**Background**

Surf anglers want bait beyond the breakers, farther out than anyone can cast. We supply tackle dealers and charter guides, and they ask for a quadcopter drone that tows a baited line out from the beach, drops it and flies home. One person carries it over soft sand, and it is used in salt spray by people who aren't trained pilots. Dealers do their own repairs.

**Goals**

- Carry a hanging load of 3 kg.
- Fly for 30 minutes without a load.
- Drop the line up to 1,500 m from the pilot, on command.
- Let the line go by itself if it snags, at a pull of no more than 70 N, but hold the 3 kg load in steady flight.
- Pack into a case of 400 x 400 x 400 mm inside, without tools and without taking parts off.
- Weigh no more than 5 kg ready to fly, without the load.
- Be visible to the pilot at dusk.

**Constraints**

- Volume: 400 a year.
- Factory cost: at most 1,400 euros, for a shop price near 3,000 euros.
- Environment: salt spray, rain, blown sand and air up to 40 °C. Owners rinse it with fresh water after use.
- Landing: it must survive a 3 g landing on hard sand without its load, also when one side touches first.
- Each motor mount must take four M3 screws on a 25 mm circle, the pattern of the spare motors that dealers stock.
- A dealer must be able to change a damaged arm without soldering.

**Design reasoning**

### What 3 kg on a line asks of the craft

I aim at 3.8 kg ready to fly. With the materials chosen below the estimate is 4.3 kg, so I use that for the loads. With 3 kg on the line the craft weighs 7.3 × 9.81 = 72 N. An 18 inch propeller should give 33 N at 6,000 rpm, so four give 132 N, or 1.8 times the weight. I size each arm for 37 N.

A 3 g landing is 4.3 × 9.81 × 3 = 127 N, and one skid may take all of it.

### The main choices

| Choice | Taken | Alternative | Why the alternative loses |
|---|---|---|---|
| Propeller | 18 inch | 15 inch | Hover power rises by 18/15: 30 minutes take 270 Wh of a 311 Wh pack, not 225 |
| Fold | Arms swing down | Arms swing sideways | Two 206 mm arms along one side, with pins 232 mm apart, overlap by 180 mm and must be stacked |
| Line release | Sprung balls and a motor | Servo hook | A hook holds a snagged line until it is told to let go |
| Plates | 3 mm phenolic laminate | 2 mm carbon laminate | Carbon is lighter but dearer; the 5 kg limit has room, so cost decides |
| Arm tube | Aluminium 6061 | Rolled carbon | About as stiff; carbon saves some 10 g an arm for a higher price |

### Arms that hang beside the legs

The legs already give the craft its height, and the folded arms use it. Each arm turns 90° about a 4 mm pin, 206 mm from its rotor. Folded, the pod ends 2.5 mm above the ground.

In flight, thrust presses the knuckle against the roof of its root block with 37 × 0.206 = 7.6 N m. The lock therefore only has to hold the arm up when the rotors stand still, also through a landing. It is a sprung pin that drops into a keyhole when the arm is open and into a notch when it is folded. While the arm swings, a sector on the knuckle keeps the pin pushed in, so the user needs no third hand.

The tube is 20 mm outside and 18 mm inside. At the knuckle's mouth the stress is 37 × 161 / 270 = 22 MPa, so stiffness matters more than strength. With 134 N/mm at the tip and about 0.32 kg there, the arm's first mode lies near 103 Hz. In loaded hover the rotors turn at about 4,400 rpm, or 74 Hz. The sum takes the fold joint as rigid, so the true mode is lower, and a burst at 6,000 rpm, or 100 Hz, can meet it. This is unsolved: the mode has to be measured on a finished arm, and a stiffer tube or a barred speed band must then keep the two apart.

### Motors that come apart for cleaning

Salt gets into any open motor. I buy the wound stator, the magnets and the bearings and make the other main pieces, so that a dealer can lift the bell off. The clip that keeps it lies under the motor, so the motor comes off its pod first. Two sealed 4 x 11 x 4 mm bearings share the thrust, because matched spacers lie between their inner and their outer rings. A disc above the bell sheds rain.

The pack's middle lies 10 mm toward the satellite puck, and the line hangs 12 mm to the other side. By my estimate that keeps the loaded craft's centre of mass within about 2 mm of the middle, so each rotor lifts 72 / 4 = 18 N. That asks 0.43 N m, or 15 A at 0.028 N m an ampere, and 0.46 N m in gusts, against a lasting 0.5 N m. With the centre of mass 30 mm off, the two motors at the heavy end would need 0.52 N m in gusts.

Each blade pulls 760 N at 6,000 rpm. The hub and a strap above the blades each take half, so the pivot pins work in double shear.

### A release that also yields to a snag

The wire's loop lies over two 8 mm balls that springs press together. At the 3 kg setting each spring gives 3.75 mm × 9.6 N/mm = 36 N. I estimate a pull-out of 37 N with no friction, 50 N wet and 62 N dry. The load weighs 29 N.

On command a gearmotor turns a crank with a 1 mm throw. It drives a pin down 2 mm, which pushes out the 1 mm wire and holds the balls 1.3 mm apart. At 62 N this takes 0.062 N m, and about 0.08 with friction. The gearmotor gives 0.1 lasting, and its board limits it to 0.2.

Motor and board sit in a dry case. Only the O-ringed pin passes into the wet ball tube, and the adjusters screw out of that tube for rinsing.

### Box, pack and legs

Two plates 28 mm apart hold the root blocks, spacers and walls. The 172 x 76 x 60 mm pack slides into a bay below, up two foam runners to an end stop. A strap at the bay's mouth holds it there.

Each skid hangs on one 16 mm leg at 24°. With 127 N on the middle of one skid, the leg bends at its socket by 127 × sin 24° × 195 mm = 10 N m. Over 166 mm³ that is 61 MPa.

A landing on the skid's end takes the leg to about 115 MPa and the skid's 10 mm tube to 127 × 125 / 58 = 274 MPa, while phenolic tube breaks near 100 MPa. Legs and skids are therefore wrapped carbon tube, which costs more but bears about 500 MPa when most of its fibres run lengthwise. Cut ends and holes are sealed, since bare carbon in salt water corrodes the aluminium leg sockets.

### Leads through a moving joint

Two power leads and one signal lead run inside each arm, with slack in the frame for the fold. A nylon sleeve keeps them off the bolt that crosses the tube. The speed controller sits in the pod, on a thermal pad whose rim also seals the cover. Arm signals use four-way plugs. The flight controller's supply, receiver and radio use six-way plugs, which don't enter an arm's socket.

The antenna hangs outside the rear wall. The satellite receiver sits in the puck on top, away from the power leads.

### Materials and processes at 400 a year

| Pieces | Material | Process | What it asks of the shape |
|---|---|---|---|
| Plates, walls | Phenolic laminate | Routed | Flat outlines, round inner corners |
| Legs, skids | Wrapped carbon tube | Sawn; legs drilled; cuts sealed | Straight, constant section |
| Arm tubes | 6061 | Sawn, drilled, notched | Hole and notch cut in one set-up |
| Root blocks, knuckles, pods, hubs | 6061 | Milled, anodised | Few set-ups, cutter radii |
| Motor base, bell | 6061 | Turned, then milled | Bearing seats bored in one pass |
| Hub straps, pod covers, rain discs | 5052 | Laser-cut | Flat; pivot holes reamed |
| Fold, lock and pivot pins | Stainless 316; fold pin 17-4PH | Turned; fold pin aged | Round |
| Motor shaft | Stainless 420 | Turned, hardened, ground | Separate ground seats |
| Blades, leg joints | PA6-GF30 | Moulded | A parting line and no undercuts |
| Canopy, puck; lens | ASA; PC | Moulded | Draft, even walls |
| Release body, lid, mount | Acetal | Milled | Pockets open to the cutter |
| Ball seats | PTFE | Turned | Round |
| Gaskets | Foam | Die-cut | Flat rings |

Moulds pay for the blades, at 1,600 of each hand a year. The canopy's mould is harder to justify, but it makes the screw bosses and the puck's plinth in the same shot.

### Assembly and repair

Arms are built complete, with motor, leads and speed controller. The sockets, posts and distribution board go on the bottom plate, then the arms, walls and top plate. The bay follows with the finished release, then the legs, canopy, propellers and pack.

To change an arm, the dealer takes off the canopy and unplugs its receiver, pulls the arm's two plugs and undoes eight root screws. The arm leaves with its leads.

### Check against the brief

| Target | Verdict |
|---|---|
| 3 kg load | To be tested, also into wind and at 40 °C; by calculation 132 N of thrust for 72 N, and the motors hover at 0.43 of 0.5 N m, and need 0.46 in gusts |
| 30 minutes | To be tested; four motors at an estimated 0.25 N m, taken as 0.27 for gusts, and 355 rad/s take 383 W, or 450 W from the pack at 85%: 225 of 311 Wh |
| 1,500 m | To be tested; at 5 m/s and an estimated 45 A, the way out takes 3.8 of 14 Ah, and the way home at 20 A another 1.7; the radio's reach isn't shown, and needs a link budget and a range test over water |
| Hold 3 kg, yield by 70 N | 37 to 62 N estimated; to be tested with salt and sand |
| 400 mm case | Met: about 356 x 334 x 315 mm, folded by hand with every part on |
| 5 kg | Estimated 4.3 kg, over my own aim of 3.8; to be weighed |
| Visible at dusk | A green lamp in each pod; to be tested |
| 3 g landing | To be tested, with the plates and the joints; by calculation the leg is at 61 MPa in bending with the skid flat, and a landing on a skid's end takes the skid to 274 of about 500 MPa |
| Salt, rain, sand, 40 °C | To be tested |
| Motor pattern | Met: four M3 on 25 mm |
| Arm change without soldering | Met with a complete spare arm: plugs and screws |
| 1,400 euros | Not costed, for which I need quotes before release; served by phenolic plates, aluminium arm tubes and flat parts, while carbon legs and skids add to it |

Besides the arm's first mode, these weak spots stay open:

- With a full load in gusts, the motors have only 8% of their lasting torque in hand. If they run too hot at 40 °C, the stator must be taller.
- Blade tips pass about 5 mm from the canopy. Flexing and play in the arm have to be set against that, and the dome drawn in if they use it up.
- A folded arm is no handle. A hand's 50 N on the pod can put about 1,160 N on the fold pin. That is about 400 MPa, near the yield of drawn bar and past that of soft bar. Since the same pin holds the arm in flight, it is made of 17-4PH stainless, aged to yield at about 1,000 MPa; it costs more and needs grease against salt. The bottom plate's edge, which the arm levers on, takes about 1,210 N and has yet to be worked out.
- The folded pods clear only flat ground, and touch soft sand. Either the legs grow, for which the case leaves 85 mm of height, or the buyer agrees to folding off the sand, which I have yet to ask.

design.py (build123d, millimetres) builds the pieces and their assembly, and ends with product, the parts list, where each made piece names the folder of its shop programs. Its other words: bodies: what moves as one, the first standing still; joins: how the copies of a body hold; joints: a tree, each at 0 in the pose drawn; stops: copies that meet at the end of a range; loops: pins that close a linkage; followers: pushed along until they touch; springs: their two ends; cables: drawn only; order: each copy with the way it comes from, and how far; show: about six seconds of the product at work; carries: the load of its use; yearly: how many are made in a year; spec: the ratings, loads, sizes and flows of such a product; drives: what moves each axis; tools: tool points with their payload; balances: it walks, flies, swims or balances. Part 1 of 4:

FILE: design.py
"""Folding surf-fishing quadcopter: 18 inch rotors, arms that fold down, and a ball-and-dial line release."""

import functools
import math

from build123d import *


ON = (Align.CENTER, Align.CENTER, Align.MIN)
UNDER = (Align.CENTER, Align.CENTER, Align.MAX)
QUADRANTS = [(1, 1), (-1, 1), (-1, -1), (1, -1)]
SIDES = (1, -1)

# Layout. Heights on the airframe count from the plane of the arm axes.
ARM_Z = 243
ROTOR_XY = 240
ARM_ANGLE = 53
ROTOR_ANGLES = [24, 114, 24, 127]
M3_CLEAR, M25_CLEAR, M2_CLEAR = 3.2, 2.7, 2.2
LEAD_IN, BLEND = 0.3, 3.1

PLATE_T = 3
FRAME_GAP = 28
FRAME_IN, FRAME_OUT = FRAME_GAP / 2, FRAME_GAP / 2 + PLATE_T
RIM_X, RIM_Y = 129, 76
LOBE_W, LOBE_END, LOBE_R, WAIST_R = 43, 25, 6, 18
TONGUE_W, TONGUE_END = 28, 34
KEEL_X, FORK_W, FORK_GAP = 127, 40, 24
WALL_T, SIDE_WALL_Y, END_WALL_X, SIDE_WALL_L, END_WALL_L = 1.5, 72, 122.5, 184, 102
TAB_L, TAB_H, TAB_PLAY = 12, PLATE_T - 0.2, 0.1
SIDE_TABS, END_TABS = (-66, -33, 33, 66), (-30, 30)
SPACER_D, SPIGOT_D, SPIGOT_H = 6.5, 5, 1
CANOPY_SCREWS = [(sx * 80, sy * 66) for sx, sy in QUADRANTS]
FRAME_SCREWS = [(sx * 27, sy * 62) for sx, sy in QUADRANTS]  # they tie the plates together beside the legs
HATCH_X, HATCH_L, HATCH_W, HATCH_R = 70, 76, 60, 12  # over the arm plugs
DECK_WINDOWS = [(0, 0, 30, 30), (0, 44, 34, 24), *((sx * 52, sy * 49, 32, 18) for sx, sy in QUADRANTS)]  # centre and size; the second is over the release's plug
LOOP_HOLE, LOOP_HOLE_D = (0, -50), 10

# Arm fold. Its pieces have their origin on the arm axis, over the fold pin; +x runs out along the arm.
FOLD_TO_ROTOR, PIN_Z, PIN_D = 206, -8.5, 4
ROOT_IN, ROOT_OUT, ROOT_W, ROOT_SLOT, ROOT_R = -16, 22, 38, 23.4, 2
ROOT_SCREWS = [(x, y) for x in (-11, 18) for y in (15.5, -15.5)]
ROOT_TAP = 8
ROOF_WINDOW = (-1, 20, 16)  # centre, length and width
TUBE_D, TUBE_WALL, SLEEVE_D = 20, 1, 23
KNUCKLE_END, KNUCKLE_ROUND, KNUCKLE_FLOOR, KNUCKLE_BACK = 45, 24, 17, 14
EYE_R, BUSH_D, BUSH_L, BUSH_BORE = 5, 6, 8, 4.07  # the bore closes by 0.07 as the bush is pressed in
EAR_W, EAR_L, EAR_DROP, EAR_SCREW = 10, 9, 17.5, 14.3
SLIT_W, SAW_D = 1.5, 40
KNUCKLE_SAW = (36, -28)  # the saw's centre at the end of the slit
WIRE_WAY_D, WIRE_WAY_Z, BUSH_WALL = 8, 0.5, 0.6
DOWEL_D, ARM_DOWEL, ARM_DOWEL_L, NOTCH_W = 2.5, (21.5, 7.5), 22, 3  # it lies in a notch across the tube, and so sets the rotor upright and keeps the arm in
LOCK_X, LOCK_Z, LOCK_D, LOCK_PLAY, LOCK_NECK, LOCK_STROKE = 10.5, 6.5, 6, 0.1, 3.3, 7
LOCK_TAPER = (5, 3)  # small end and length of the cone that leads the pin into the keyhole
FOLD_ANGLE, HOOK_T, HOOK_MOUTH = 90, 6, 3.6
HOOK = [(KNUCKLE_BACK, PIN_Z), (KNUCKLE_BACK, SLEEVE_D / 2), (7, SLEEVE_D / 2), (3, 5), (3, PIN_Z)]
BUTTON_D, BUTTON_H, BUTTON_OUT, LOCK_COLLAR_D, LOCK_WELL_D, LOCK_WELL = 9, 1.5, 9, 6.7, 9, 5
LOCK_SPRING = {"wire": 0.8, "outer": 8.6, "active_coils": 5, "free_length": 19, "fitted_length": LOCK_WELL + BUTTON_OUT}  # 7.5 N at rest and 18 N pushed in
PIN_HEAD_D, PIN_HEAD_H, PIN_TAIL, RUN = 7, 1.5, 2, 0.04
CLIPS = {3.2: (7, 0.6), 4: (9, 0.7)}  # DIN 6799: groove, outside and thickness

# Motor pod. Its origin is where the rotor axis meets the arm axis.
POD_D, POD_BOTTOM, POD_TOP, POD_WALL = 52, -6, 7, 2
POD_SLEEVE, POD_END, POD_FLOOR, GLUE_GAP = -27, -47, -29, 0.1
CROSS_BOLT_X, RIB_W, RIB_L, RIB_TOP = -38, 6, 7, 13.5
BOLT_SLEEVE_D, BOLT_SLEEVE_L = 4, 19.5  # it keeps the leads off the bolt's thread
TUBE_L = FOLD_TO_ROTOR - KNUCKLE_FLOOR + POD_FLOOR
POD_SCREW_R, POD_BOSS_R, POD_TAP, POD_WAY_D, CLIP_HOLE_D = 20.5, 3.5, 7, 9, 9.4
CLIP_POCKET, CLIP_WALL, WEEP_X, WEEP_D = 3, 0.8, 19.8, 2
COVER_T, BOARD_T = 1, 1.6
PAD_T, PAD_FITTED, COVER_SPACER_D = 1.25, 1, 5  # spacers take the screws' force and set the pad's squeeze
COVER_Z = POD_BOTTOM - PAD_FITTED - COVER_T
ESC_D, ESC_FLAT = 47, 18.5
LENS_W, LENS_H, LENS_SEAT, LENS_WALL, LENS_FLANGE = 16, 11, 22, 1.2, 19
LENS_Z = POD_BOTTOM + LENS_H / 2
LAMP_BOARD = (18, 10, 1)
LEAD_SLOT_X, LEAD_SLOT = -13.5, (10, 4)
SUPPLY_D, SIGNAL_D, PHASE_D, PHASE_PITCH = 3, 1.8, 2.3, 2.9  # 16 AWG, four cores, and 18 AWG in silicone
SUPPLY_WAYS, SIGNAL_WAY, POD_SEAL_L = [(s * 2, -1.3) for s in SIDES], (0, 2), 5
MOTOR_SEAL_OVER, POD_SEAL_OVER, LEAD_SEAL_OVER, SEAL_GRIP = 0.2, 0.35, 0.5, 0.85  # a seal stands so much over its seat a side, and its holes are this share of their leads

# Motor, 24 slots and 22 poles. Heights count from its mounting face.
MOTOR_D, FOOT_D, FLOOR_H = 47, 36, 4.5
MOTOR_PCD, VENT_PCD, VENT_D, VENTS = 25, 37, 3, 8  # four M3 on a 25 mm circle
STATOR_D, STATOR_BORE, STACK_Z, STACK_H, SLOTS, POLES = 41, 17, 6.5, 14, 24, 22
YOKE_D, TOOTH_W, TIP_T, SLOT_MOUTH, END_TURN, SEAT_D = 23, 1.8, 0.8, 1.2, 1.5, 20
BEARING_BORE, BEARING_D, BEARING_W, LIP_T, SPACER_BORE = 4, 11, 4, 1, 9.3  # size 694
SHAFT_SPACER_BORE, SHAFT_SPACER_COLLAR = 4.1, (9, 2)
STACK_TOP = STACK_Z + STACK_H
BEARING_GAP = STACK_TOP - LIP_T - 2 * BEARING_W
RING_Z, RING_H, RING_BORE, AIR_GAP, MAGNET_W = 5.5, STACK_H + 3, 44.6, 0.3, 5
BELL_Z, BELL_T, BELL_SPIGOT, BELL_HUB_D, NOSE_D = RING_Z + RING_H, 1.5, 1.3, 18, 5.6
BOSS_L, BOSS_W, BOSS_H, WINDOW_PCD, WINDOW_D, WINDOWS = 20, 10, 1.5, 31, 8, 6
DISC_Z, DISC_T = BELL_Z + BELL_T + BOSS_H, 1
SHAFT_END, SHAFT_TOP, COLLAR_D, SHIM_T, PRESS = -2.5, 30, 6, 0.5, 0.02
BEARING_FIT, JOURNAL_PLAY = 0.006, 0.012  # M7 in the base; the shaft slides in, so that no fitting force passes through the balls

# Folding propeller, 18 x 7 inch: 33 N at 6,000 rpm. Its face has a 4 mm pilot and two M3 holes 12 mm apart.
PROP_D, PIVOT_R, HUB_PITCH = 457, 19.5, 12
HUB_Z, HUB_H, HUB_STEP, HUB_D, HUB_END_D, HUB_SINK = DISC_Z + DISC_T, 4, 1, 22, 11, 1.2
WASHER_T, WASHER_D, EYE_D, EYE_H, STRAP_T, STRAP_WAIST = 0.5, 10, 13, 6, 1.5, 6
EYE_W, BLADE_NECK_W = 18, 17  # across the blade
PIVOT_D, PIVOT_PLAY, PIVOT_FLANGE, PIVOT_TAP = 5, 0.03, (7, 0.7), 6.3
PIVOT_H = 3 * WASHER_T + EYE_H + STRAP_T
BLADE_FOLD = (-134, 152)
# Distance from the pivot, chord, pitch angle, thickness, edge land, rise, sweep
BLADE_ROWS = [(0, BLADE_NECK_W, 0, 5.6, 5, 0, 0), (12, BLADE_NECK_W, 1, 4, 2.6, 0, 0), (23, 21, 12, 3.9, 1.4, 0, -0.5), (34, 29, 18, 3.7, 0.8, 0, -1.5), (46, 34, 18, 3.5, 0.7, 0.2, -2),
              (60, 37, 16, 3.3, 0.7, 0.5, -2), (82, 38, 13.5, 3, 0.7, 1, -2), (120, 36, 11, 2.5, 0.7, 2, -1.5), (157, 31, 9.5, 2.1, 0.7, 3.1, -1.5), (192, 22, 8, 1.5, 0.7, 4.3, -2),
              (PROP_D / 2 - PIVOT_R, 9, 7.5, 1, 0.7, 5, -4)]

# Canopy and satellite puck. Heights count from the canopy's rim.
GASKET_T, GASKET_W, GASKET_FITTED = 1.5, 3, 1
CANOPY_Z, CANOPY_WALL = FRAME_OUT + GASKET_FITTED, 2
SKIRT_H, LOBE_H, SKIRT_LEAN, DECK_RISE = 8, 5.5, 0.7, (10, 18)
DOME_FOOT, DOME_TOP, DOME_FULL, DOME_H, CROWN_H = (124.5, 67), (122, 62), 3.2, 38.5, 42.5
DOME_SPINE = (80, 28)
INSERT_D, INSERT_L, CANOPY_BOSS_D, CANOPY_BORE = 4, 5.7, 7, 10
PUCK_X, PUCK_D, PUCK_Z, PUCK_SIDE, PUCK_CROWN, PUCK_WALL, PLINTH_STEP = 86, 60, 42, 9.5, 2.5, 1.6, 1.5
PUCK_SCREW_R, PUCK_LAMP_D, PUCK_LAMP_Z, PUCK_WAY_X, PUCK_WAY_D = 20, 2.5, 4.7, -11, 14
GNSS_D, GNSS_T = 50, 1.2
DRAFT = 1

# Landing gear. Its pieces have z along the leg.
TRACK, LEG_ANGLE, LEG_D, SKID_D, SKID_L = 312, 24, 16, 10, 280
BOOT_D, BOOT_L, BOOT_RIBS, BOOT_END, BOOT_GROOVE, BOOT_GRIP = 22, 60, 4, 4, 1, 0.4
LEG_AXIS = (ARM_Z - FRAME_OUT - BOOT_D / 2) / math.cos(math.radians(LEG_ANGLE))
LEG_TOP_Y = TRACK / 2 - LEG_AXIS * math.sin(math.radians(LEG_ANGLE))
WEDGE_L, WEDGE_W, WEDGE_H, SOCKET_D, SOCKET_L, SOCKET_FLOOR = 40, 22, 8.5, 20, 40.5, 7.3
SOCKET_SCREWS = [(x, y) for x in (-15.5, 15.5) for y in (-8, 4)]
SOCKET_EAR, SOCKET_SCREW, SOCKET_SAW = 16, 12.6, (26, -32)
TEE_WALL, TEE_L, TEE_H, TEE_FLOOR, TEE_GAP, TEE_SCREW, TEE_BOSS_D, TEE_BOSS_H = 1.8, 30, 34, 7, 0.6, (12.5, 9), 7, 4
LEG_DOWEL_Z, TEE_PIN_Y, TEE_PIN_BOSS = -16, 20, (6, 10)  # a dowel and a screw cross each leg, and keep the skids parallel
LEG_L = round(LEG_AXIS - SOCKET_FLOOR - TEE_FLOOR)

# Battery bay
POST_L, POST_D, POST_TAP = 66, 6, 9
POSTS = [(x, y) for x in (-64, 79) for y in (44.2, -44.2)]
BAY_FLOOR = -FRAME_OUT - POST_L
BAY_FRONT, BAY_BACK, BAY_SIDE_Y, FLOOR_W, FLOOR_BACK, FLOOR_EAR_D = -81, 96, 40, 87, 102, 9
BAY_TABS, STOP_TABS = (-44, 0, 58), (-20, 20)
BAY_VENTS, BAY_VENT = [-46 + 19 * k for k in range(7)], (44, 9)
PACK_FRONT, PACK_W, PACK_H, PACK_R = -76, 76, 60, 5
RUNNER_Y, RUNNER_W, RUNNER_H, RUNNER_RAMP = 18.5, 12, 5, 30
FLOOR_WINDOWS = [(-36, 68), (46, 84)]  # centre and length, between the runners
BAND_X, BAND_W, BAND_T, BAND_SLOT = -69, 20, 1.2, 3.4
PLUG_Y, PLUG_Z, PLUG_W, PLUG_H, PLUG_END, PLUG_SCREWS = 50.5, -51, 10.5, 21, 125, 28  # XT120
STOP_WINDOW = (8, -64, 50, 28)  # centre, width and height
PACK_HOLES, PACK_HOLE_D = [(42, PLUG_Y), (28, PLUG_Y)], 8
RELEASE_HOLE, RELEASE_HOLE_D = (-32, 48.5), 10  # the lead's plug passes it

# Line release. Its pieces have their origin where the two balls touch.
LINE_X, BALL_Z = -12, -125.5  # so placed, the load balances the pack and the puck
MOUNT_X, MOUNT_L, MOUNT_W, MOUNT_H, MOUNT_WALL, MOUNT_SINK_D, MOUNT_SINK = -38, 78, 66, 7, 4, 5.2, 2
MOUNT_R, FLANGE_OUT, FLANGE_T, COVE_R = 4, 3.5, 1.5, 3
MOUNT_SCREWS = [(MOUNT_X + sx * 34, sy * 28) for sx, sy in QUADRANTS]
CASE_X, CASE_L, CASE_W, CASE_TOP, CASE_BOTTOM, CASE_WALL, CASE_FLOOR, CASE_R = -11, 54, 76, 26.5, 5, 2, 6.5, 3
CASE_CORNER, CASE_SINK, CORNER_R = 8.5, (5, 2), 2.1
CASE_SCREWS = [(CASE_X + sx * (CASE_L - CASE_CORNER) / 2, sy * (CASE_W - CASE_CORNER) / 2) for sx, sy in QUADRANTS]
LID_RIM, LID_DROP, LID_T, LID_PLAY, NECK_X, NECK_L, NECK_H = 2, 4, 2.5, 0.15, -17, 48, 3.5
NECK_SCREWS, NECK_TAP, CASE_BOSS_D, LID_BOSS_H = [(NECK_X + sx * 13, sy * 18) for sx, sy in QUADRANTS], 5.8, 6, 2
LEAD_WAY, LEAD_D = (-17, 16), 3  # x and z, in the far wall
BARREL_W, BARREL_L, BARREL_DROP, BARREL_EDGE, BALL_D, BALL_BORE = 13, 46, 6, 1.5, 8, 8.1
WIRE_D, LOOP_R, LOOP_SLOT, FUNNEL_D = 1, 2.5, (6.6, 2.5), 9.4  # the funnel and the slot's ends centre the loop under the balls
# The dial's crank drives the release pin down between the balls. 62 N on the pin asks 0.08 N m of it.
DIAL_Z, THROW, DIAL_D, DIAL_HUB, DIAL_BORE, GRUB_Y = 18.5, 1, 10, (2, 7.2), 4.9, 4.6
ROLLER_BORE, ROLLER_D, ROLLER_W, CRANK_SHOULDER, CRANK_END, STUB_D, STUB_PLAY = 6, 10, 3, 7.2, 1.7, 3, 0.06  # bearing MR106
MAGNET = (3, 2)  # it gives 20 mT at a Hall switch that needs 7
PUSH_D, PUSH_PLAY, PUSH_NOSE = 4.8, 0.06, [(0.75, 2.9), (1.1, 4.2), (2.37, 5.8)]
O_RING, GLAND_Z, GLAND_D, GLAND_W = (3, 1), 8.5, 3.2, 1.3
YOKE_R, YOKE_WALL, YOKE_PLAY, YOKE_SLIDE = 7.2, 1.5, 0.1, 2.2
STAND_W, STAND_T, STAND_PLAY, BULKHEAD_Y, STEADY_Y = 14, 4, 0.2, 7.5, -7.5  # bulkhead and steady stand in sockets of the bed and the lid
BED_X, BED_Y, BED_TOP = -11.5, (-10, 14), 10.5
GEARMOTOR, GEARMOTOR_SHAFT, GEARMOTOR_BOSS, GEARMOTOR_SCREWS = (12, 10, 24), (3, 9), 4, 9  # N20 gearmotor: two M1.6, 9 mm apart
# The springs give 9.6 N a millimetre, and the wet wire pulls out at 1.4 times their force: 1.03 with no friction at all, 1.75 dry.
# So a turn of both adjusters is a tick and 10 N, from 10 to 50 N. They stand at 50 N for a 3 kg load: 37 N at the least, 62 N at the most.
TRIP_SPRING = {"wire": 1, "outer": 6.5, "active_coils": 5.5, "free_length": 13.55, "fitted_length": 9.8}
TRIP_TICKS, BALL_TRAVEL = 5, 1
SEAT_FRONT, SEAT_CONE, SPRING_SEAT, GUIDE_D = 7, 120, 9.8, 4.2
ADJUSTER_Y = SPRING_SEAT + TRIP_SPRING["fitted_length"]
ADJUSTER_D, ADJUSTER_PITCH, ADJUSTER_TAP, CUP_D, CUP_L = 9, 0.75, 9, 6.7, 4.1
KNOB_Z, KNOB_D, KNOB_L, KNOB_SLOT = round(BARREL_L / 2 - ADJUSTER_Y, 1), 9.5, 5, (1, 1.2)  # the knob meets the barrel at 50 N
TICKS = [s * (BARREL_L / 2 + KNOB_L + k * ADJUSTER_PITCH) for s in SIDES for k in range(TRIP_TICKS)]
TICK_L, TICK_DEPTH = 4, 0.2
RELEASE_BOARD, RELEASE_BOARD_AT, RELEASE_BOARD_Z = (27, 44), (-21, 0), 13
RELEASE_BOARD_SCREWS = [(-7.5, 18), (7.5, -18)]

# Boards and radio
PDB, PDB_X, PDB_LIFT = (100, 64), 10, 3
PDB_SCREWS = [(sx * 45, sy * 27) for sx, sy in QUADRANTS]
M3_SUNK_HEAD, M3_SINK = 6.72, 6.8  # ISO 10642: the heads over the pack lie flush
PDB_PADS, PDB_PAD_HOLE = [(x - PDB_X, 20) for x, y in PACK_HOLES], 4
PDB_ARM_PLUGS = [(sx * 42, sy * 11, 90 - 90 * sx) for sx, sy in QUADRANTS]  # place, and the way the lead leaves
PDB_FC_PLUG, PDB_RELEASE_PLUG = (LOOP_HOLE[0] - PDB_X, -28, -90), (-8, 28, 90)
FC, FC_PITCH, DAMPER_D, DAMPER_H, DAMPER_THREAD = 56, 45, 8, 10, 3
FC_SCREWS = [(sx * FC_PITCH / 2, sy * FC_PITCH / 2) for sx, sy in QUADRANTS]
FC_ARM_PLUGS = [(sx * 24, sy * 12, 90 - 90 * sx) for sx, sy in QUADRANTS]
FC_GNSS_PLUG, FC_RADIO_PLUG, FC_POWER_PLUG = (24, 0, 0), (-24, 0, 180), (0, -24, -90)
RELEASE_PLUG, RELEASE_MOTOR_PADS = (LEAD_WAY[0] - RELEASE_BOARD_AT[0], 17.5, 90), [(11.6, 12.5), (11.6, 9.8)]
ESC_SUPPLY_PADS, ESC_SIGNAL_PAD = [(-19, 3), (-19, -3)], (-14.7, 0)
ESC_PHASE_PADS = [(-3.6, y) for y in (-7.6, 0, 7.6)]
ESC_LAMP_PADS, LAMP_PADS = [(16.8, 7), (16.8, -7)], [(7, 0), (-7, 0)]
RADIO, RADIO_X, TAPE_T = (40, 26, 8), -94, 1
GH_PITCH, GH_H, GH_OUT, XT30_OUT, XT30_PINS, XT30_HOLE = 1.25, 4.3, 4.5, 17, (-6, 2.5), 1.9
ANTENNA_X, ANTENNA_L, SMA_D, JACK_HOLE = 136.5, 170, 6.35, 6.5  # SMA, 1/4-36

BUTTON_HEADS = {2.5: (4.7, 1.4, 1.5), 3: (5.7, 1.65, 2)}  # ISO 7380: across, high, key
CAP_HEADS = {1.6: (3, 1.6, 1.5), 2: (3.8, 2, 1.5), 2.5: (4.5, 2.5, 2), 3: (5.5, 3, 2.5)}  # ISO 4762
M3_WASHER = (3.2, 7, 0.5)  # ISO 7089
LOCKNUTS = {2.5: (5, 2, 2.75), 3: (5.5, 2.4, 4)}  # ISO 10511: across flats, hexagon, overall


def polar(r, angle):
    return r * math.cos(math.radians(angle)), r * math.sin(math.radians(angle))


def on_root(x, y, quadrant=(1, 1)):
    """The plan position of a point that is given along and across an arm, from its fold pin."""
    c, s = polar(1, ARM_ANGLE)
    x -= FOLD_TO_ROTOR
    return quadrant[0] * (ROTOR_XY + x * c - y * s), quadrant[1] * (ROTOR_XY + x * s + y * c)


def side_plane(y=0):
    """Sketch x is x and sketch y is z; it faces -y."""
    return Plane.XZ.offset(-y)


def end_plane(x=0):
    """Sketch x is y and sketch y is z; it faces +x."""
    return Plane.YZ.offset(x)


def near(vertices, points):
    return [v for v in vertices if any(math.hypot(v.X - x, v.Y - y) < 0.01 for x, y in points)]


def turned(profile):
    """A solid of revolution about z through (radius, z) corners."""
    with BuildPart() as part:
        with BuildSketch(Plane.XZ):
            with BuildLine():
                Polyline(*profile, close=True)
            make_face()
        revolve(axis=Axis.Z)
    return part.part


def ring(bore, outside, height):
    return turned([(bore / 2, 0), (outside / 2, 0), (outside / 2, height), (bore / 2, height)])


def drilled(at, along, d, depth, core=None, core_depth=0):
    """The room of a blind hole. A tapped one has its thread to depth, and the tap drill's core and point beyond."""
    core, core_depth = core or d, max(core_depth, depth)
    steps = [(d / 2, depth), (core / 2, depth)] if core < d else []
    corners = [(0, 0), (d / 2, 0), *steps, (core / 2, core_depth), (0, core_depth + 0.3 * core)]
    return Plane(at, z_dir=along).location * turned(corners)


ARM_HEADINGS = [math.degrees(math.atan2(sy * polar(1, ARM_ANGLE)[1], sx * polar(1, ARM_ANGLE)[0])) for sx, sy in QUADRANTS]
ROOT_PLACES = [Location((*on_root(0, 0, q), 0), (0, 0, a)) for q, a in zip(QUADRANTS, ARM_HEADINGS)]
ROOT_HOLES = [on_root(x, y, q) for q in QUADRANTS for x, y in ROOT_SCREWS]
LEG_HOLES = [(s * x, s * (LEG_TOP_Y + y)) for s in SIDES for x, y in SOCKET_SCREWS]
PDB_HOLES = [(PDB_X + x, y) for x, y in PDB_SCREWS]
POD_SCREWS = [polar(POD_SCREW_R, 45 + 90 * k) for k in range(4)]
MOTOR_SCREWS = [polar(MOTOR_PCD / 2, 45 + 90 * k) for k in range(4)]
PUCK_SCREWS = [polar(PUCK_SCREW_R, 120 * k) for k in range(3)]
HUB_SCREWS, PIVOTS = [(0, s * HUB_PITCH / 2) for s in SIDES], [(s * PIVOT_R, 0) for s in SIDES]


# ---------------------------------------------------------------- centre frame

def frame_outline(half_x, half_y, lobe_w, lobe_end, lobe_r):
    """A rectangle with a lobe along each arm."""
    c, s = polar(1, ARM_ANGLE)
    outer, inner = on_root(lobe_end, -lobe_w / 2), on_root(lobe_end, lobe_w / 2)
    quarter = [(half_x, outer[1] - (outer[0] - half_x) * s / c), outer, inner, (inner[0] - (inner[1] - half_y) * c / s, half_y)]
    corners = [(sx * x, sy * y) for sx, sy in QUADRANTS for x, y in quarter[::sx * sy]]
    with BuildSketch() as outline:
        Polygon(*corners, align=None)
        fillet(near(outline.vertices(), corners[0::4] + corners[3::4]), WAIST_R)
        fillet(near(outline.vertices(), corners[1::4] + corners[2::4]), lobe_r)
    return outline.sketch


def tab_slots(places, thickness, turn):
    """Round-ended slots whose straight part takes a wall's tab."""
    with BuildSketch() as slots:
        with Locations(*places):
            SlotCenterToCenter(TAB_L + 2 * TAB_PLAY, thickness + 2 * TAB_PLAY, rotation=turn)
    return slots.sketch


def shared_cuts():
    """What both frame plates have: holes for the roots and spacers, and slots for the walls."""
    with BuildSketch() as cuts:
        with Locations(*ROOT_HOLES, *CANOPY_SCREWS, *FRAME_SCREWS):
            Circle(M3_CLEAR / 2)
        add(tab_slots([(x, s * SIDE_WALL_Y) for x in SIDE_TABS for s in SIDES], WALL_T, 0))
        add(tab_slots([(s * END_WALL_X, y) for y in END_TABS for s in SIDES], WALL_T, 90))
    return cuts.sketch


def bay_slots():
    with BuildSketch() as slots:
        add(tab_slots([(x, s * BAY_SIDE_Y) for x in BAY_TABS for s in SIDES], WALL_T, 0))
        add(tab_slots([(BAY_BACK + PLATE_T / 2, y) for y in STOP_TABS], PLATE_T, 90))
    return slots.sketch


def make_top_plate():
    with BuildPart() as plate:
        with BuildSketch():
            add(frame_outline(RIM_X, RIM_Y, LOBE_W, LOBE_END, LOBE_R))
            with Locations(*[p * Pos(LOBE_END, 0) for p in ROOT_PLACES]):
                RectangleRounded(2 * (TONGUE_END - LOBE_END), TONGUE_W, 4)
            add(shared_cuts(), mode=Mode.SUBTRACT)
            with Locations((HATCH_X, 0), (-HATCH_X, 0)):
                RectangleRounded(HATCH_L, HATCH_W, HATCH_R, mode=Mode.SUBTRACT)
            for x, y, length, width in DECK_WINDOWS:
                with Locations((x, y)):
                    RectangleRounded(length, width, 6, mode=Mode.SUBTRACT)
            with Locations(*FC_SCREWS):
                Circle(M3_CLEAR / 2, mode=Mode.SUBTRACT)
            with Locations(LOOP_HOLE):
                Circle(LOOP_HOLE_D / 2, mode=Mode.SUBTRACT)
        extrude(amount=PLATE_T)
    return plate.part


def make_bottom_plate():
    """Each lobe is forked: the arm swings down through it, and rests on the fork's end when folded."""
    fork_end = -(SLEEVE_D / 2 + PIN_Z)
    with BuildPart() as plate:
        with BuildSketch():
            add(frame_outline(KEEL_X, RIM_Y, FORK_W, ROOT_OUT, ROOT_R))
            with Locations(*[p * Pos(fork_end, 0) for p in ROOT_PLACES]):
                Rectangle(ROOT_W, FORK_GAP, align=(Align.MIN, Align.CENTER), mode=Mode.SUBTRACT)
                with Locations(*[(0, s * (FORK_GAP / 2 - 2)) for s in SIDES]):
                    Circle(2, mode=Mode.SUBTRACT)
            add(shared_cuts(), mode=Mode.SUBTRACT)
            add(bay_slots(), mode=Mode.SUBTRACT)
            with Locations(*POSTS, *LEG_HOLES):
                Circle(M3_CLEAR / 2, mode=Mode.SUBTRACT)
            with Locations(*PACK_HOLES):
                Circle(PACK_HOLE_D / 2, mode=Mode.SUBTRACT)
            with Locations(RELEASE_HOLE):
                Circle(RELEASE_HOLE_D / 2, mode=Mode.SUBTRACT)
        extrude(amount=PLATE_T)
        with Locations(*[Pos(x, y) * Rot(180) for x, y in PDB_HOLES]):
            CounterSinkHole(M3_CLEAR / 2, M3_SINK / 2, counter_sink_angle=90)
        with Locations(*[(x, y, PLATE_T) for x, y in CANOPY_SCREWS + FRAME_SCREWS]):
            Hole(SPIGOT_D / 2, SPIGOT_H)
    return plate.part


def tabbed(length, height, tabs, middle=0):
    """A wall's outline, with tabs on both long edges and a relief for the cutter beside each tab."""
    with BuildSketch() as wall:
        with Locations((middle, 0)):
            Rectangle(length, height)
        with Locations(*[(x, 0) for x in tabs]):
            Rectangle(TAB_L, height + 2 * TAB_H)
            with GridLocations(TAB_L + 3.2, height, 2, 2):
                Circle(1.6, mode=Mode.SUBTRACT)
    return wall.sketch


def make_side_wall():
    with BuildPart() as wall:
        extrude(tabbed(SIDE_WALL_L, FRAME_GAP, SIDE_TABS), amount=WALL_T)
    return wall.part


def make_front_wall():
    with BuildPart() as wall:
        extrude(tabbed(END_WALL_L, FRAME_GAP, END_TABS), amount=WALL_T)
    return wall.part


def make_rear_wall():
    with BuildPart() as wall:
        add(make_front_wall())
        Hole(JACK_HOLE / 2)  # SMA bulkhead
    return wall.part


def make_frame_spacer():
    """Its spigot stands in a seat of the bottom plate."""
    with BuildPart() as spacer:
        Cylinder(SPACER_D / 2, FRAME_GAP, align=ON)
        Cylinder(SPIGOT_D / 2 - 0.05, SPIGOT_H, align=UNDER)
        chamfer(spacer.edges().group_by(Axis.Z)[0], LEAD_IN)
        Hole(M3_CLEAR / 2)
    return spacer.part


# ---------------------------------------------------------------- arm fold

def make_root_block():
    """A channel between the plates. Thrust presses the knuckle against its roof."""
    with BuildPart() as block:
        with BuildSketch():
            with Locations(((ROOT_IN + ROOT_OUT) / 2, 0)):
                RectangleRounded(ROOT_OUT - ROOT_IN, ROOT_W, ROOT_R)
            with Locations((ROOF_WINDOW[0], 0)):
                RectangleRounded(*ROOF_WINDOW[1:], 4, mode=Mode.SUBTRACT)
        extrude(amount=FRAME_IN, both=True)
        with Locations((0, 0, SLEEVE_D / 2)):
            Box(4 * ROOT_OUT, ROOT_SLOT, FRAME_GAP, align=UNDER, mode=Mode.SUBTRACT)
        with BuildSketch(side_plane()):
            with Locations((0, PIN_Z)):
                Circle(PIN_D / 2)
            with Locations((LOCK_X, LOCK_Z)):
                Circle(LOCK_D / 2)
        extrude(amount=ROOT_W, both=True, mode=Mode.SUBTRACT)
        with BuildSketch(side_plane(ROOT_W / 2)):
            with Locations((LOCK_X, LOCK_Z)):
                Circle(LOCK_WELL_D / 2)
        extrude(amount=LOCK_WELL, mode=Mode.SUBTRACT)
        add([drilled((x, y, s * FRAME_IN), (0, 0, -s), 3, ROOT_TAP, 2.5, ROOT_TAP + 1.5) for x, y in ROOT_SCREWS for s in SIDES], mode=Mode.SUBTRACT)
    return block.part


def clamp_section(outside, drop):
    """A round sleeve with a pair of ears toward -y of the sketch, blended into it."""
    with BuildSketch() as section:
        Circle(outside / 2)
        Rectangle(EAR_W, drop, align=(Align.CENTER, Align.MAX))
        fillet([v for v in section.vertices() if abs(abs(v.X) - EAR_W / 2) < 0.01 and v.Y > 0.1 - drop], 5.1)
    return section.sketch


def knuckle_hook():
    """The lock pin sits in its keyhole. While the arm swings, its sector keeps the pin pushed in, until the pin clicks into the notch that holds the arm folded."""
    lock_r, lock_angle = math.hypot(LOCK_X, LOCK_Z - PIN_Z), math.degrees(math.atan2(LOCK_Z - PIN_Z, LOCK_X))
    keyhole_r, end = (LOCK_D + LOCK_PLAY) / 2, lock_angle + FOLD_ANGLE
    heel = polar(lock_r - keyhole_r + 0.05, end)
    with BuildSketch() as mouth:
        Circle(lock_r + HOOK_MOUTH / 2)
        Polygon((0, 0), polar(3 * lock_r, lock_angle), polar(3 * lock_r, end), align=None, mode=Mode.INTERSECT)
    with BuildSketch() as sector:
        Circle(lock_r - HOOK_MOUTH / 2)
        add(mouth.sketch, mode=Mode.INTERSECT)
    with BuildSketch() as hook:
        Polygon(*HOOK, align=None)
        with Locations((0, PIN_Z)):
            add(mouth.sketch, mode=Mode.SUBTRACT)
            add(sector.sketch)
            Polygon((0, 0), heel, polar(EYE_R, end + math.degrees(math.acos(EYE_R / math.hypot(*heel)))), align=None)
            with Locations(polar(lock_r, lock_angle), polar(lock_r, end)):
                Circle(keyhole_r, mode=Mode.SUBTRACT)
    return hook.sketch


def make_knuckle():
    """Clamps the arm tube and swings on the fold pin."""
    half, ear_x = SLEEVE_D / 2, KNUCKLE_END - EAR_L / 2
    with BuildPart() as knuckle:
        with BuildSketch(end_plane(KNUCKLE_ROUND)):
            add(clamp_section(SLEEVE_D, EAR_DROP))
        extrude(amount=KNUCKLE_END - KNUCKLE_ROUND)
        with BuildSketch(side_plane()):
            with Locations((KNUCKLE_END - EAR_L, -half)):
                RectangleRounded(KNUCKLE_END, EAR_DROP, BLEND, align=Align.MAX)
        extrude(amount=half, both=True, mode=Mode.SUBTRACT)
        with BuildSketch(side_plane()) as body:
            Polygon((0, -half), (KNUCKLE_ROUND, -half), (KNUCKLE_ROUND, half), (KNUCKLE_BACK, half), (KNUCKLE_BACK, PIN_Z + EYE_R), (0, PIN_Z + EYE_R), align=None)
            with Locations((0, PIN_Z)):
                Circle(EYE_R)
            fillet(near(body.vertices(), [(KNUCKLE_BACK, PIN_Z + EYE_R), (math.sqrt(EYE_R ** 2 - (half + PIN_Z) ** 2), -half)]), BLEND)
        extrude(amount=half, both=True)
        with BuildSketch(side_plane(HOOK_T - half)):
            add(knuckle_hook())
        extrude(amount=HOOK_T)
        with BuildSketch(side_plane()):
            with Locations((0, PIN_Z)):
                Circle(BUSH_D / 2)
            with Locations(ARM_DOWEL):
                Circle(DOWEL_D / 2)
        extrude(amount=half, both=True, mode=Mode.SUBTRACT)
        with BuildSketch(end_plane(KNUCKLE_FLOOR)):
            Circle(TUBE_D / 2)
        extrude(amount=KNUCKLE_END, mode=Mode.SUBTRACT)
        with BuildSketch(end_plane(KNUCKLE_FLOOR)):
            with Locations((0, WIRE_WAY_Z)):
                Circle(WIRE_WAY_D / 2)
        extrude(amount=LOCK_X - 1 - KNUCKLE_FLOOR, mode=Mode.SUBTRACT)
        add(Pos(KNUCKLE_END) * Rot(0, 90) * bore_mouth(TUBE_D), mode=Mode.SUBTRACT)
        add(pinch_cuts((ear_x, -EAR_SCREW), KNUCKLE_SAW, 0), mode=Mode.SUBTRACT)
    return knuckle.part


def bore_mouth(d):
    """The lead-in at the mouth of a bore that opens toward +z."""
    return turned([(0, 0), (d / 2 + LEAD_IN, 0), (d / 2 - LEAD_IN, -2 * LEAD_IN), (0, -2 * LEAD_IN)])


def pinch_cuts(screw, saw, way):
    """The slit of a clamp, and its M3 screw's seat, clearance hole and thread; the head is at +y."""
    with BuildPart() as cuts:
        with BuildSketch(side_plane()):
            with Locations(Location(saw, way) * Pos(SAW_D / 2, 0)):
                SlotCenterToCenter(SAW_D, SAW_D)
        extrude(amount=SLIT_W / 2, both=True)
        for d, y, depth in ((6, EAR_W, EAR_W / 2), (M3_CLEAR, EAR_W / 2, EAR_W / 2), (3, 0, EAR_W)):
            with BuildSketch(side_plane(y)):
                with Locations(screw):
                    Circle(d / 2)
            extrude(amount=depth)
    return cuts.part


def clip_end(r, groove, at):
    """Corners of a pin's far end: the groove for its E-clip, which bears at z = at, and a lead-in."""
    width, end = CLIPS[groove][1] + 0.05, at - PIN_TAIL
    return [(r, at), (groove / 2, at), (groove / 2, at - width), (r, at - width), (r, end + LEAD_IN), (r - LEAD_IN, end), (0, end)]


FOLD_PIN = [(0, PIN_HEAD_H), (PIN_HEAD_D / 2 - LEAD_IN, PIN_HEAD_H), (PIN_HEAD_D / 2, PIN_HEAD_H - LEAD_IN), (PIN_HEAD_D / 2, 0), ((PIN_D - RUN) / 2, 0),
            *clip_end((PIN_D - RUN) / 2, 3.2, -ROOT_W - 0.1)]
LOCK_R, LOCK_COLLAR_Z = (LOCK_D - LOCK_PLAY) / 2, LOCK_STROKE - LOCK_WELL - BUTTON_OUT
LOCK_NECK_Z = HOOK_T + 0.5 - SLEEVE_D / 2 - ROOT_W / 2 - BUTTON_OUT
LOCK_PIN = [(0, BUTTON_H), (BUTTON_D / 2 - 0.6, BUTTON_H), (BUTTON_D / 2, BUTTON_H - 0.6), (BUTTON_D / 2, 0), (LOCK_COLLAR_D / 2, 0), (LOCK_COLLAR_D / 2, LOCK_COLLAR_Z), (LOCK_R, LOCK_COLLAR_Z),
            (LOCK_R, LOCK_NECK_Z + LOCK_STROKE), (LOCK_NECK / 2, LOCK_NECK_Z + LOCK_STROKE), (LOCK_NECK / 2, LOCK_NECK_Z), (LOCK_TAPER[0] / 2, LOCK_NECK_Z), (LOCK_R, LOCK_NECK_Z - LOCK_TAPER[1]),
            *clip_end(LOCK_R, 4, -ROOT_W - BUTTON_OUT)]


def make_fold_pin():
    with BuildPart() as pin:
        add(turned(FOLD_PIN))
    return pin.part


def make_lock_pin():
    """Pushed in until its collar meets the well's floor, it brings its neck to the hook, whose mouth lets the neck out. It runs in waterproof grease."""
    with BuildPart() as pin:
        add(turned(LOCK_PIN))
    return pin.part


def make_fold_bush():
    with BuildPart() as bush:
        Cylinder(BUSH_D / 2 + 0.03, BUSH_L, align=ON)
        chamfer(bush.edges().sort_by(Axis.Z)[-1], LEAD_IN)
        Hole(BUSH_BORE / 2)
    return bush.part


def coil(spring):
    return ring(spring["outer"] - 2 * spring["wire"], spring["outer"], spring["fitted_length"])


def make_lock_spring():
    return coil(LOCK_SPRING)


NOTCH_X, NOTCH_Z = ARM_DOWEL[0] - KNUCKLE_FLOOR - TUBE_L, ARM_DOWEL[1] - DOWEL_D / 2 - 0.03


def make_arm_tube():
    with BuildPart() as tube:
        with BuildSketch(Plane.YZ):
            Circle(TUBE_D / 2)
            Circle(TUBE_D / 2 - TUBE_WALL, mode=Mode.SUBTRACT)
        extrude(amount=-TUBE_L)
        with Locations((CROSS_BOLT_X - POD_FLOOR, 0, 0)):
            Cylinder(BOLT_SLEEVE_D / 2, 2 * TUBE_D, mode=Mode.SUBTRACT)
        with Locations((NOTCH_X, 0, NOTCH_Z)):
            Box(NOTCH_W, TUBE_D, TUBE_D, align=ON, mode=Mode.SUBTRACT)
    return tube.part


# ---------------------------------------------------------------- motor pod

def pod_room(bosses):
    with BuildSketch() as room:
        Circle(POD_D / 2 - POD_WALL)
        with Locations((LENS_SEAT, 0)):
            Rectangle(POD_D, POD_D, align=(Align.MIN, Align.CENTER), mode=Mode.SUBTRACT)
        if bosses:
            with PolarLocations(POD_SCREW_R + POD_BOSS_R, 4, 45):
                SlotCenterToCenter(2 * POD_BOSS_R, 2 * POD_BOSS_R, mode=Mode.SUBTRACT)
            fillet([v for v in room.vertices() if math.hypot(v.X, v.Y) > POD_D / 2 - POD_WALL - 0.01 and 20 < math.degrees(math.atan2(abs(v.Y), abs(v.X))) < 70 and v.X < LENS_SEAT - 0.1], 2.1)
    return room.sketch


def make_motor_pod():
    """Carries the motor, and houses the speed controller and the lamp in a sealed room. The tube is bonded and cross-bolted in its sleeve."""
    with BuildPart() as pod:
        with BuildSketch(Plane.XY.offset(POD_BOTTOM)) as plan:
            Circle(POD_D / 2)
            Rectangle(-POD_SLEEVE, SLEEVE_D, align=(Align.MAX, Align.CENTER))
            fillet([v for v in plan.vertices() if POD_SLEEVE + 0.1 < v.X < 0], 5.1)
        extrude(amount=POD_TOP - POD_BOTTOM)
        with BuildSketch(end_plane(POD_SLEEVE)):
            Circle(SLEEVE_D / 2)
            for height, side in ((RIB_TOP, 1), (SLEEVE_D / 2, -1)):
                x, y = polar(SLEEVE_D / 2, math.degrees(math.atan2(height, RIB_W / 2) - math.acos(SLEEVE_D / 2 / math.hypot(height, RIB_W / 2))))
                Polygon((x, y), (RIB_W / 2, height), (-RIB_W / 2, height), (-x, y), align=None, rotation=90 - 90 * side)
        extrude(amount=POD_END - POD_SLEEVE)
        with Locations(*[(CROSS_BOLT_X + s * (RIB_L + SLEEVE_D) / 2, 0, SLEEVE_D / 2) for s in SIDES]):
            Box(SLEEVE_D, SLEEVE_D, SLEEVE_D, align=ON, mode=Mode.SUBTRACT)
        with BuildSketch(Plane.XY.offset(POD_BOTTOM)):
            add(pod_room(True))
            with Locations((POD_D / 2, 0)):
                Rectangle(POD_D / 4, LENS_W)
        extrude(amount=LENS_H, mode=Mode.SUBTRACT)
        with BuildSketch(Plane.XY.offset(POD_BOTTOM)):
            add(pod_room(False))
        extrude(amount=BOARD_T, mode=Mode.SUBTRACT)
        with Locations((0, 0, POD_TOP)):
            Cylinder(CLIP_HOLE_D / 2 + CLIP_WALL, CLIP_POCKET + CLIP_WALL, align=UNDER)
            Hole(CLIP_HOLE_D / 2, CLIP_POCKET)
        with BuildSketch():
            with Locations(*MOTOR_SCREWS):
                Circle(M3_CLEAR / 2)
            with Locations((LEAD_SLOT_X, 0)):
                SlotOverall(*LEAD_SLOT, rotation=90)
        extrude(amount=POD_TOP, mode=Mode.SUBTRACT)
        add([drilled((x, y, POD_BOTTOM + BOARD_T), (0, 0, 1), 2.5, POD_TAP, 2.05, POD_TAP + 1.5) for x, y in POD_SCREWS], mode=Mode.SUBTRACT)
        for d, x in ((TUBE_D + GLUE_GAP, POD_FLOOR), (POD_WAY_D, 2 * POD_WALL - POD_D / 2)):
            with BuildSketch(end_plane(POD_END)):
                Circle(d / 2)
            extrude(amount=x - POD_END, mode=Mode.SUBTRACT)
        add(Pos(POD_END) * Rot(0, -90) * bore_mouth(TUBE_D + GLUE_GAP), mode=Mode.SUBTRACT)
        with Locations((CROSS_BOLT_X, 0, 0)):
            Cylinder(M25_CLEAR / 2, SLEEVE_D, align=UNDER, mode=Mode.SUBTRACT)
            Cylinder(2.5 / 2, SLEEVE_D, align=ON, mode=Mode.SUBTRACT)
    return pod.part


def make_pod_cover():
    """It is the speed controller's heat sink too. Its weep hole lets condensation out."""
    with BuildPart() as cover:
        Cylinder(POD_D / 2, COVER_T, align=ON)
        with Locations(*POD_SCREWS):
            Hole(M25_CLEAR / 2)
        with Locations((WEEP_X, 0)):
            Hole(WEEP_D / 2)
    return cover.part


def make_thermal_pad():
    """Ceramic-filled silicone of 3 W/m K, 0.2 K/W under the board; its rim is the cover's gasket."""
    with BuildPart() as pad:
        Cylinder(POD_D / 2, PAD_T, align=ON)
        with Locations(*POD_SCREWS):
            Hole(COVER_SPACER_D / 2 + 0.2)
        with Locations((WEEP_X, 0)):
            Hole(WEEP_D / 2)
    return pad.part


def make_speed_controller():
    with BuildPart() as board:
        with BuildSketch():
            Circle(ESC_D / 2)
            with Locations((ESC_FLAT, 0)):
                Rectangle(ESC_D, ESC_D, align=(Align.MIN, Align.CENTER), mode=Mode.SUBTRACT)
            with Locations(*POD_SCREWS):
                Circle(M25_CLEAR / 2, mode=Mode.SUBTRACT)
        extrude(amount=BOARD_T)
    return board.part


def lens_cup(wall):
    """The lens's outside, or with a wall its hollow; z points out of the pod, from the seat of the flange."""
    with BuildPart() as cup:
        with BuildSketch(Plane.XY.offset(-LENS_WALL)):
            RectangleRounded(LENS_W - 0.2 - 2 * wall, LENS_H - 0.2 - 2 * wall, 1.6 - wall)
        extrude(amount=POD_D / 4, taper=DRAFT)
        with Locations((0, 0, -LENS_SEAT)):
            Cylinder(POD_D / 2 - wall, POD_D, rotation=(90, 0, 0), mode=Mode.INTERSECT)
    return cup.part


def make_lens():
    with BuildPart() as lens:
        add(lens_cup(0))
        with BuildSketch():
            RectangleRounded(LENS_FLANGE - 1, LENS_H - 0.1, 0.5)
        extrude(amount=-LENS_WALL)
        add(lens_cup(LENS_WALL), mode=Mode.SUBTRACT)
    return lens.part


def make_lamp_board():
    with BuildPart() as board:
        Box(*LAMP_BOARD, align=ON)
    return board.part


# ---------------------------------------------------------------- motor

SEAT_R, JOURNAL_R = (BEARING_D - BEARING_FIT) / 2, (BEARING_BORE - JOURNAL_PLAY) / 2
BASE_OUTSIDE = [(FOOT_D / 2, 0), (MOTOR_D / 2, FLOOR_H - 0.8), (MOTOR_D / 2, FLOOR_H), (SEAT_D / 2, FLOOR_H), (SEAT_D / 2, STACK_Z),
                (STATOR_BORE / 2 - 0.03, STACK_Z), (STATOR_BORE / 2 - 0.03, STACK_TOP - 0.5), (STATOR_BORE / 2 - 0.53, STACK_TOP)]
BASE_BORE = [(CLIP_HOLE_D / 2, STACK_TOP), (CLIP_HOLE_D / 2, STACK_TOP - LIP_T), (SEAT_R, STACK_TOP - LIP_T), (SEAT_R, LEAD_IN), (SEAT_R + LEAD_IN, 0)]
BASE_VENTS = [polar(VENT_PCD / 2, 360 * (k + 0.5) / VENTS) for k in range(VENTS)]


def make_motor_base():
    """Both bearings go in from below, against a lip that takes the thrust."""
    with BuildPart() as base:
        add(turned(BASE_OUTSIDE + BASE_BORE))
        with BuildSketch():
            with Locations(*MOTOR_SCREWS):
                Circle(3 / 2)
            with Locations(*BASE_VENTS):
                Circle(VENT_D / 2)
            with Locations((LEAD_SLOT_X, 0)):
                SlotOverall(*LEAD_SLOT, rotation=90)
        extrude(amount=STACK_Z, mode=Mode.SUBTRACT)
    return base.part

def make_bearing_spacer():
    with BuildPart() as spacer:
        Cylinder(BEARING_D / 2 - 0.03, BEARING_GAP, align=ON)
        Hole(SPACER_BORE / 2)
    return spacer.part


SHAFT_SPACER = [(NOSE_D / 2, BEARING_GAP), (NOSE_D / 2, (BEARING_GAP + SHAFT_SPACER_COLLAR[1]) / 2), (SHAFT_SPACER_COLLAR[0] / 2, (BEARING_GAP + SHAFT_SPACER_COLLAR[1]) / 2),
                (SHAFT_SPACER_COLLAR[0] / 2, (BEARING_GAP - SHAFT_SPACER_COLLAR[1]) / 2), (NOSE_D / 2, (BEARING_GAP - SHAFT_SPACER_COLLAR[1]) / 2), (NOSE_D / 2, 0)]


def make_shaft_spacer():
    """It lies between the inner rings, so that both bearings share the thrust; its collar keeps it in line until the shaft is in."""
    with BuildPart() as spacer:
        add(turned([(0, BEARING_GAP), *SHAFT_SPACER, (0, 0)]))
        Hole(SHAFT_SPACER_BORE / 2)
    return spacer.part


@functools.cache
def make_stator_core():
    with BuildPart() as core:
        with BuildSketch():
            Circle(STATOR_D / 2)
            Circle(STATOR_D / 2 - TIP_T, mode=Mode.SUBTRACT)
            with PolarLocations(STATOR_D / 2, SLOTS, 180 / SLOTS):
                Rectangle(4 * TIP_T, SLOT_MOUTH, mode=Mode.SUBTRACT)
            with PolarLocations(STATOR_BORE / 2 + 1, SLOTS):
                Rectangle((STATOR_D - STATOR_BORE - TIP_T) / 2 - 1, TOOTH_W, align=(Align.MIN, Align.CENTER))
            Circle(YOKE_D / 2)
            Circle(STATOR_BORE / 2, mode=Mode.SUBTRACT)
        extrude(amount=STACK_H)
    return core.part


def make_winding():
    """A coil on each tooth, and the ring of their links."""
    inner, outer = YOKE_D / 2 + 0.8, STATOR_D / 2 - TIP_T - 0.5
    with BuildPart(mode=Mode.PRIVATE) as one:
        for r in (inner, outer):
            with BuildSketch(end_plane(r)):
                with Locations((0, STACK_H / 2)):
                    RectangleRounded(0.92 * 2 * math.pi * r / SLOTS, STACK_H + 2 * END_TURN, 1.2)
        loft(ruled=True)
        Box(STATOR_D, TOOTH_W, STACK_H, align=ON, mode=Mode.SUBTRACT)
    with BuildPart() as winding:
        with PolarLocations(0, SLOTS):
            add(one.part)
        add(Pos(0, 0, 0.3 - END_TURN) * ring(YOKE_D - 1, 2 * inner + 0.8, END_TURN - 0.6))
    return winding.part


def make_magnet_set():
    """The magnets stand on a thin locating ring."""
    bore = STATOR_D + 2 * AIR_GAP
    with BuildPart() as magnets:
        with BuildSketch():
            with PolarLocations(bore / 2, POLES):
                Rectangle(6, MAGNET_W)
            Circle(RING_BORE / 2 - 0.03, mode=Mode.INTERSECT)
            Circle(bore / 2, mode=Mode.SUBTRACT)
        extrude(amount=STACK_H)
        add(Pos(0, 0, RING_Z - STACK_Z) * ring(bore, RING_BORE - 0.06, STACK_Z - RING_Z))
    return magnets.part


def make_flux_ring():
    with BuildPart() as flux:
        Cylinder(MOTOR_D / 2, RING_H, align=ON)
        Hole(RING_BORE / 2)
    return flux.part


NOSE_Z = STACK_TOP - LIP_T - BELL_Z
BELL = [(0, NOSE_Z), (NOSE_D / 2, NOSE_Z), (NOSE_D / 2, -BELL_SPIGOT), (RING_BORE / 2 + PRESS - LEAD_IN, -BELL_SPIGOT), (RING_BORE / 2 + PRESS, LEAD_IN - BELL_SPIGOT), (RING_BORE / 2 + PRESS, 0),
        (MOTOR_D / 2, 0), (MOTOR_D / 2, BELL_T), (0, BELL_T)]
BELL_RECESS = (BELL_HUB_D / 2, RING_BORE / 2 - 1.5)
BELL_WINDOWS = [polar(WINDOW_PCD / 2, 360 * k / WINDOWS) for k in range(WINDOWS)]


def make_bell():
    """Its underside is hollowed over the windings; its nose bears on the upper bearing's inner ring."""
    with BuildPart() as bell:
        add(turned(BELL))
        add(Pos(0, 0, -BELL_SPIGOT) * ring(2 * BELL_RECESS[0], 2 * BELL_RECESS[1], BELL_SPIGOT), mode=Mode.SUBTRACT)
        with BuildSketch(Plane.XY.offset(BELL_T)):
            SlotOverall(BOSS_L, BOSS_W, rotation=90)
        extrude(amount=BOSS_H)
        Hole(BEARING_BORE / 2)
        with Locations(*HUB_SCREWS):
            Hole(3 / 2)
        with Locations(*BELL_WINDOWS):
            Hole(WINDOW_D / 2)
    return bell.part


SHAFT_R = BEARING_BORE / 2
SHAFT = [(0, SHAFT_TOP), (SHAFT_R - 0.02 - LEAD_IN, SHAFT_TOP), (SHAFT_R - 0.02, SHAFT_TOP - LEAD_IN), (SHAFT_R - 0.02, HUB_Z - 0.2), (COLLAR_D / 2, HUB_Z - 0.2), (COLLAR_D / 2, DISC_Z),
         (SHAFT_R + PRESS / 2, DISC_Z), (SHAFT_R + PRESS / 2, STACK_TOP - LIP_T), (JOURNAL_R, STACK_TOP - LIP_T), *clip_end(JOURNAL_R, 3.2, -SHIM_T)]


def make_motor_shaft():
    """Its collar keeps the bell on under thrust; its top is the propeller's pilot."""
    with BuildPart() as shaft:
        add(turned(SHAFT))
    return shaft.part


def make_rain_disc():
    with BuildPart() as disc:
        Cylinder(MOTOR_D / 2, DISC_T, align=ON)
        Hole(COLLAR_D / 2 + 0.1)
        with Locations(*HUB_SCREWS):
            Hole(M3_CLEAR / 2)
    return disc.part


def make_bearing_inner():
    return ring(BEARING_BORE, 6, BEARING_W)


def make_bearing_outer():
    """With its two seals, which lie below the faces."""
    return turned([(3.1, 0.3), (4.65, 0.3), (4.65, 0), (BEARING_D / 2, 0), (BEARING_D / 2, BEARING_W), (4.65, BEARING_W), (4.65, BEARING_W - 0.3), (3.1, BEARING_W - 0.3)])


# ---------------------------------------------------------------- propeller

def make_hub():
    lean = math.degrees(math.acos((HUB_D - HUB_END_D) / 2 / PIVOT_R))
    (x0, y0), (x1, y1) = polar(HUB_D / 2, lean), polar(HUB_END_D / 2, lean)
    with BuildPart() as hub:
        with BuildSketch(Plane.XY.offset(HUB_STEP)):
            Polygon(*[(sx * x, sy * y) for sx, sy in QUADRANTS for x, y in [(PIVOT_R + x1, y1), (x0, y0)][::sx * sy]], align=None)
            with Locations(*PIVOTS):
                Circle(HUB_END_D / 2)
        extrude(amount=HUB_H - HUB_STEP)
        Cylinder(HUB_D / 2, HUB_H, align=ON)
        Hole(BEARING_BORE / 2)
        with Locations(*[(x, y, HUB_H) for x, y in HUB_SCREWS]):
            CounterBoreHole(M3_CLEAR / 2, 3, HUB_SINK)
        with Locations(*PIVOTS):
            Hole(PIVOT_D / 2)
    return hub.part


def hub_strap_blank():
    """Its waist leaves the way to the hub's screws free."""
    with BuildPart() as blank:
        with BuildSketch() as plan:
            Rectangle(2 * PIVOT_R, STRAP_WAIST)
            with Locations(*PIVOTS):
                Circle(HUB_END_D / 2)
            fillet([v for v in plan.vertices() if abs(abs(v.Y) - STRAP_WAIST / 2) < 0.01], 8)
        extrude(amount=STRAP_T)
    return blank.part


def make_hub_strap():
    """It fits both pivots closely, and so takes half of each blade's 760 N pull."""
    with BuildPart() as strap:
        add(hub_strap_blank())
        with Locations(*PIVOTS):
            Hole(PIVOT_D / 2)
    return strap.part


def blade_stations(count=26):
    """The rows at even steps, on curves that don't overshoot them."""
    rates = [[(v - u) / (b[0] - a[0]) for u, v in zip(a, b)] for a, b in zip(BLADE_ROWS, BLADE_ROWS[1:])]
    slopes = [rates[0], *([2 * p * q / (p + q) if p * q > 0 else 0 for p, q in zip(a, b)] for a, b in zip(rates, rates[1:])), rates[-1]]
    stations = []
    for i in range(count):
        x = BLADE_ROWS[0][0] + (BLADE_ROWS[-1][0] - BLADE_ROWS[0][0]) * i / (count - 1)
        k = max(j for j, row in enumerate(BLADE_ROWS[:-1]) if row[0] <= x)
        h = BLADE_ROWS[k + 1][0] - BLADE_ROWS[k][0]
        t = (x - BLADE_ROWS[k][0]) / h
        stations.append([(1 + 2 * t) * (1 - t) ** 2 * a + t * (1 - t) ** 2 * h * p + t * t * (3 - 2 * t) * b + t * t * (t - 1) * h * q
                         for a, b, p, q in zip(BLADE_ROWS[k], BLADE_ROWS[k + 1], slopes[k], slopes[k + 1])])
    return stations


def aerofoil(x, chord, pitch, thick, land, rise, sweep):
    """A section with a nearly flat underside and its leading edge toward +y."""
    width, height = polar(chord, pitch)
    upper = 0.5 + 0.4 * min(1, x / 40)
    shape = [(0, 0), (0, 0.9), (0.25, 1.45), (0.6, 0.9), (1, 0)]

    def skin(share, way):
        return Edge.make_bezier(*[(x, sweep + (0.5 - f) * width, rise + (0.5 - f) * height + way * (land / 2 + share * (thick - land) * t)) for f, t in shape])

    back, belly = skin(upper, 1), skin(1 - upper, -1)
    return Face(Wire([back, Edge.make_line(back @ 1, belly @ 1), belly, Edge.make_line(belly @ 0, back @ 0)]))


@functools.cache
def make_blade_ccw():
    """Its neck, which forward flight bends once a turn, is nearly as wide as the eye and swells into it. Blades are paired within 0.05 g, and each propeller is balanced."""
    with BuildPart() as blade:
        with BuildSketch():
            SlotOverall(EYE_W, EYE_D, rotation=90)
        extrude(amount=EYE_H / 2, both=True)
        fillet(blade.edges().filter_by(Plane.XY), (EYE_D - WASHER_D) / 2)  # the other blade folds over this rim
        loft([aerofoil(*row) for row in blade_stations()])
        Hole(PIVOT_D / 2 + 0.1)
    return blade.part


def make_blade_cw():
    with BuildPart() as blade:
        add(make_blade_ccw())
        mirror(about=Plane.XZ, mode=Mode.REPLACE)
    return blade.part


PIVOT_R_SEAT, PIVOT_R_RUN, PIVOT_FOOT = (PIVOT_D + PRESS) / 2, (PIVOT_D - PIVOT_PLAY) / 2, HUB_STEP - HUB_H
PIVOT_PIN = [(0, PIVOT_H), (PIVOT_R_RUN - 0.2, PIVOT_H), (PIVOT_R_RUN, PIVOT_H - 0.2), (PIVOT_R_RUN, 0), (PIVOT_R_SEAT, -0.2), (PIVOT_R_SEAT, PIVOT_FOOT), (PIVOT_FLANGE[0] / 2, PIVOT_FOOT),
             (PIVOT_FLANGE[0] / 2, PIVOT_FOOT - PIVOT_FLANGE[1]), (0, PIVOT_FOOT - PIVOT_FLANGE[1])]


def make_pivot_pin():
    """Pressed up through the hub to its flange, it carries the blade in double shear; the screw in its top only keeps the strap down."""
    with BuildPart() as pin:
        add(turned(PIVOT_PIN))
        add(drilled((0, 0, PIVOT_H), (0, 0, -1), 3, PIVOT_TAP, 2.5, PIVOT_TAP + 0.8), mode=Mode.SUBTRACT)
    return pin.part


# ---------------------------------------------------------------- canopy

def on_dome(start, end, half, wall):
    """Where the line from start to end leaves the dome's outline."""
    low, high = 0, 2
    for _ in range(40):
        p = start + (end - start) * ((low + high) / 2)
        inside = (abs(p.X) / (half[0] - wall)) ** DOME_FULL + (abs(p.Y) / (half[1] - wall)) ** DOME_FULL < 1
        low, high = ((low + high) / 2, high) if inside else (low, (low + high) / 2)
    return p
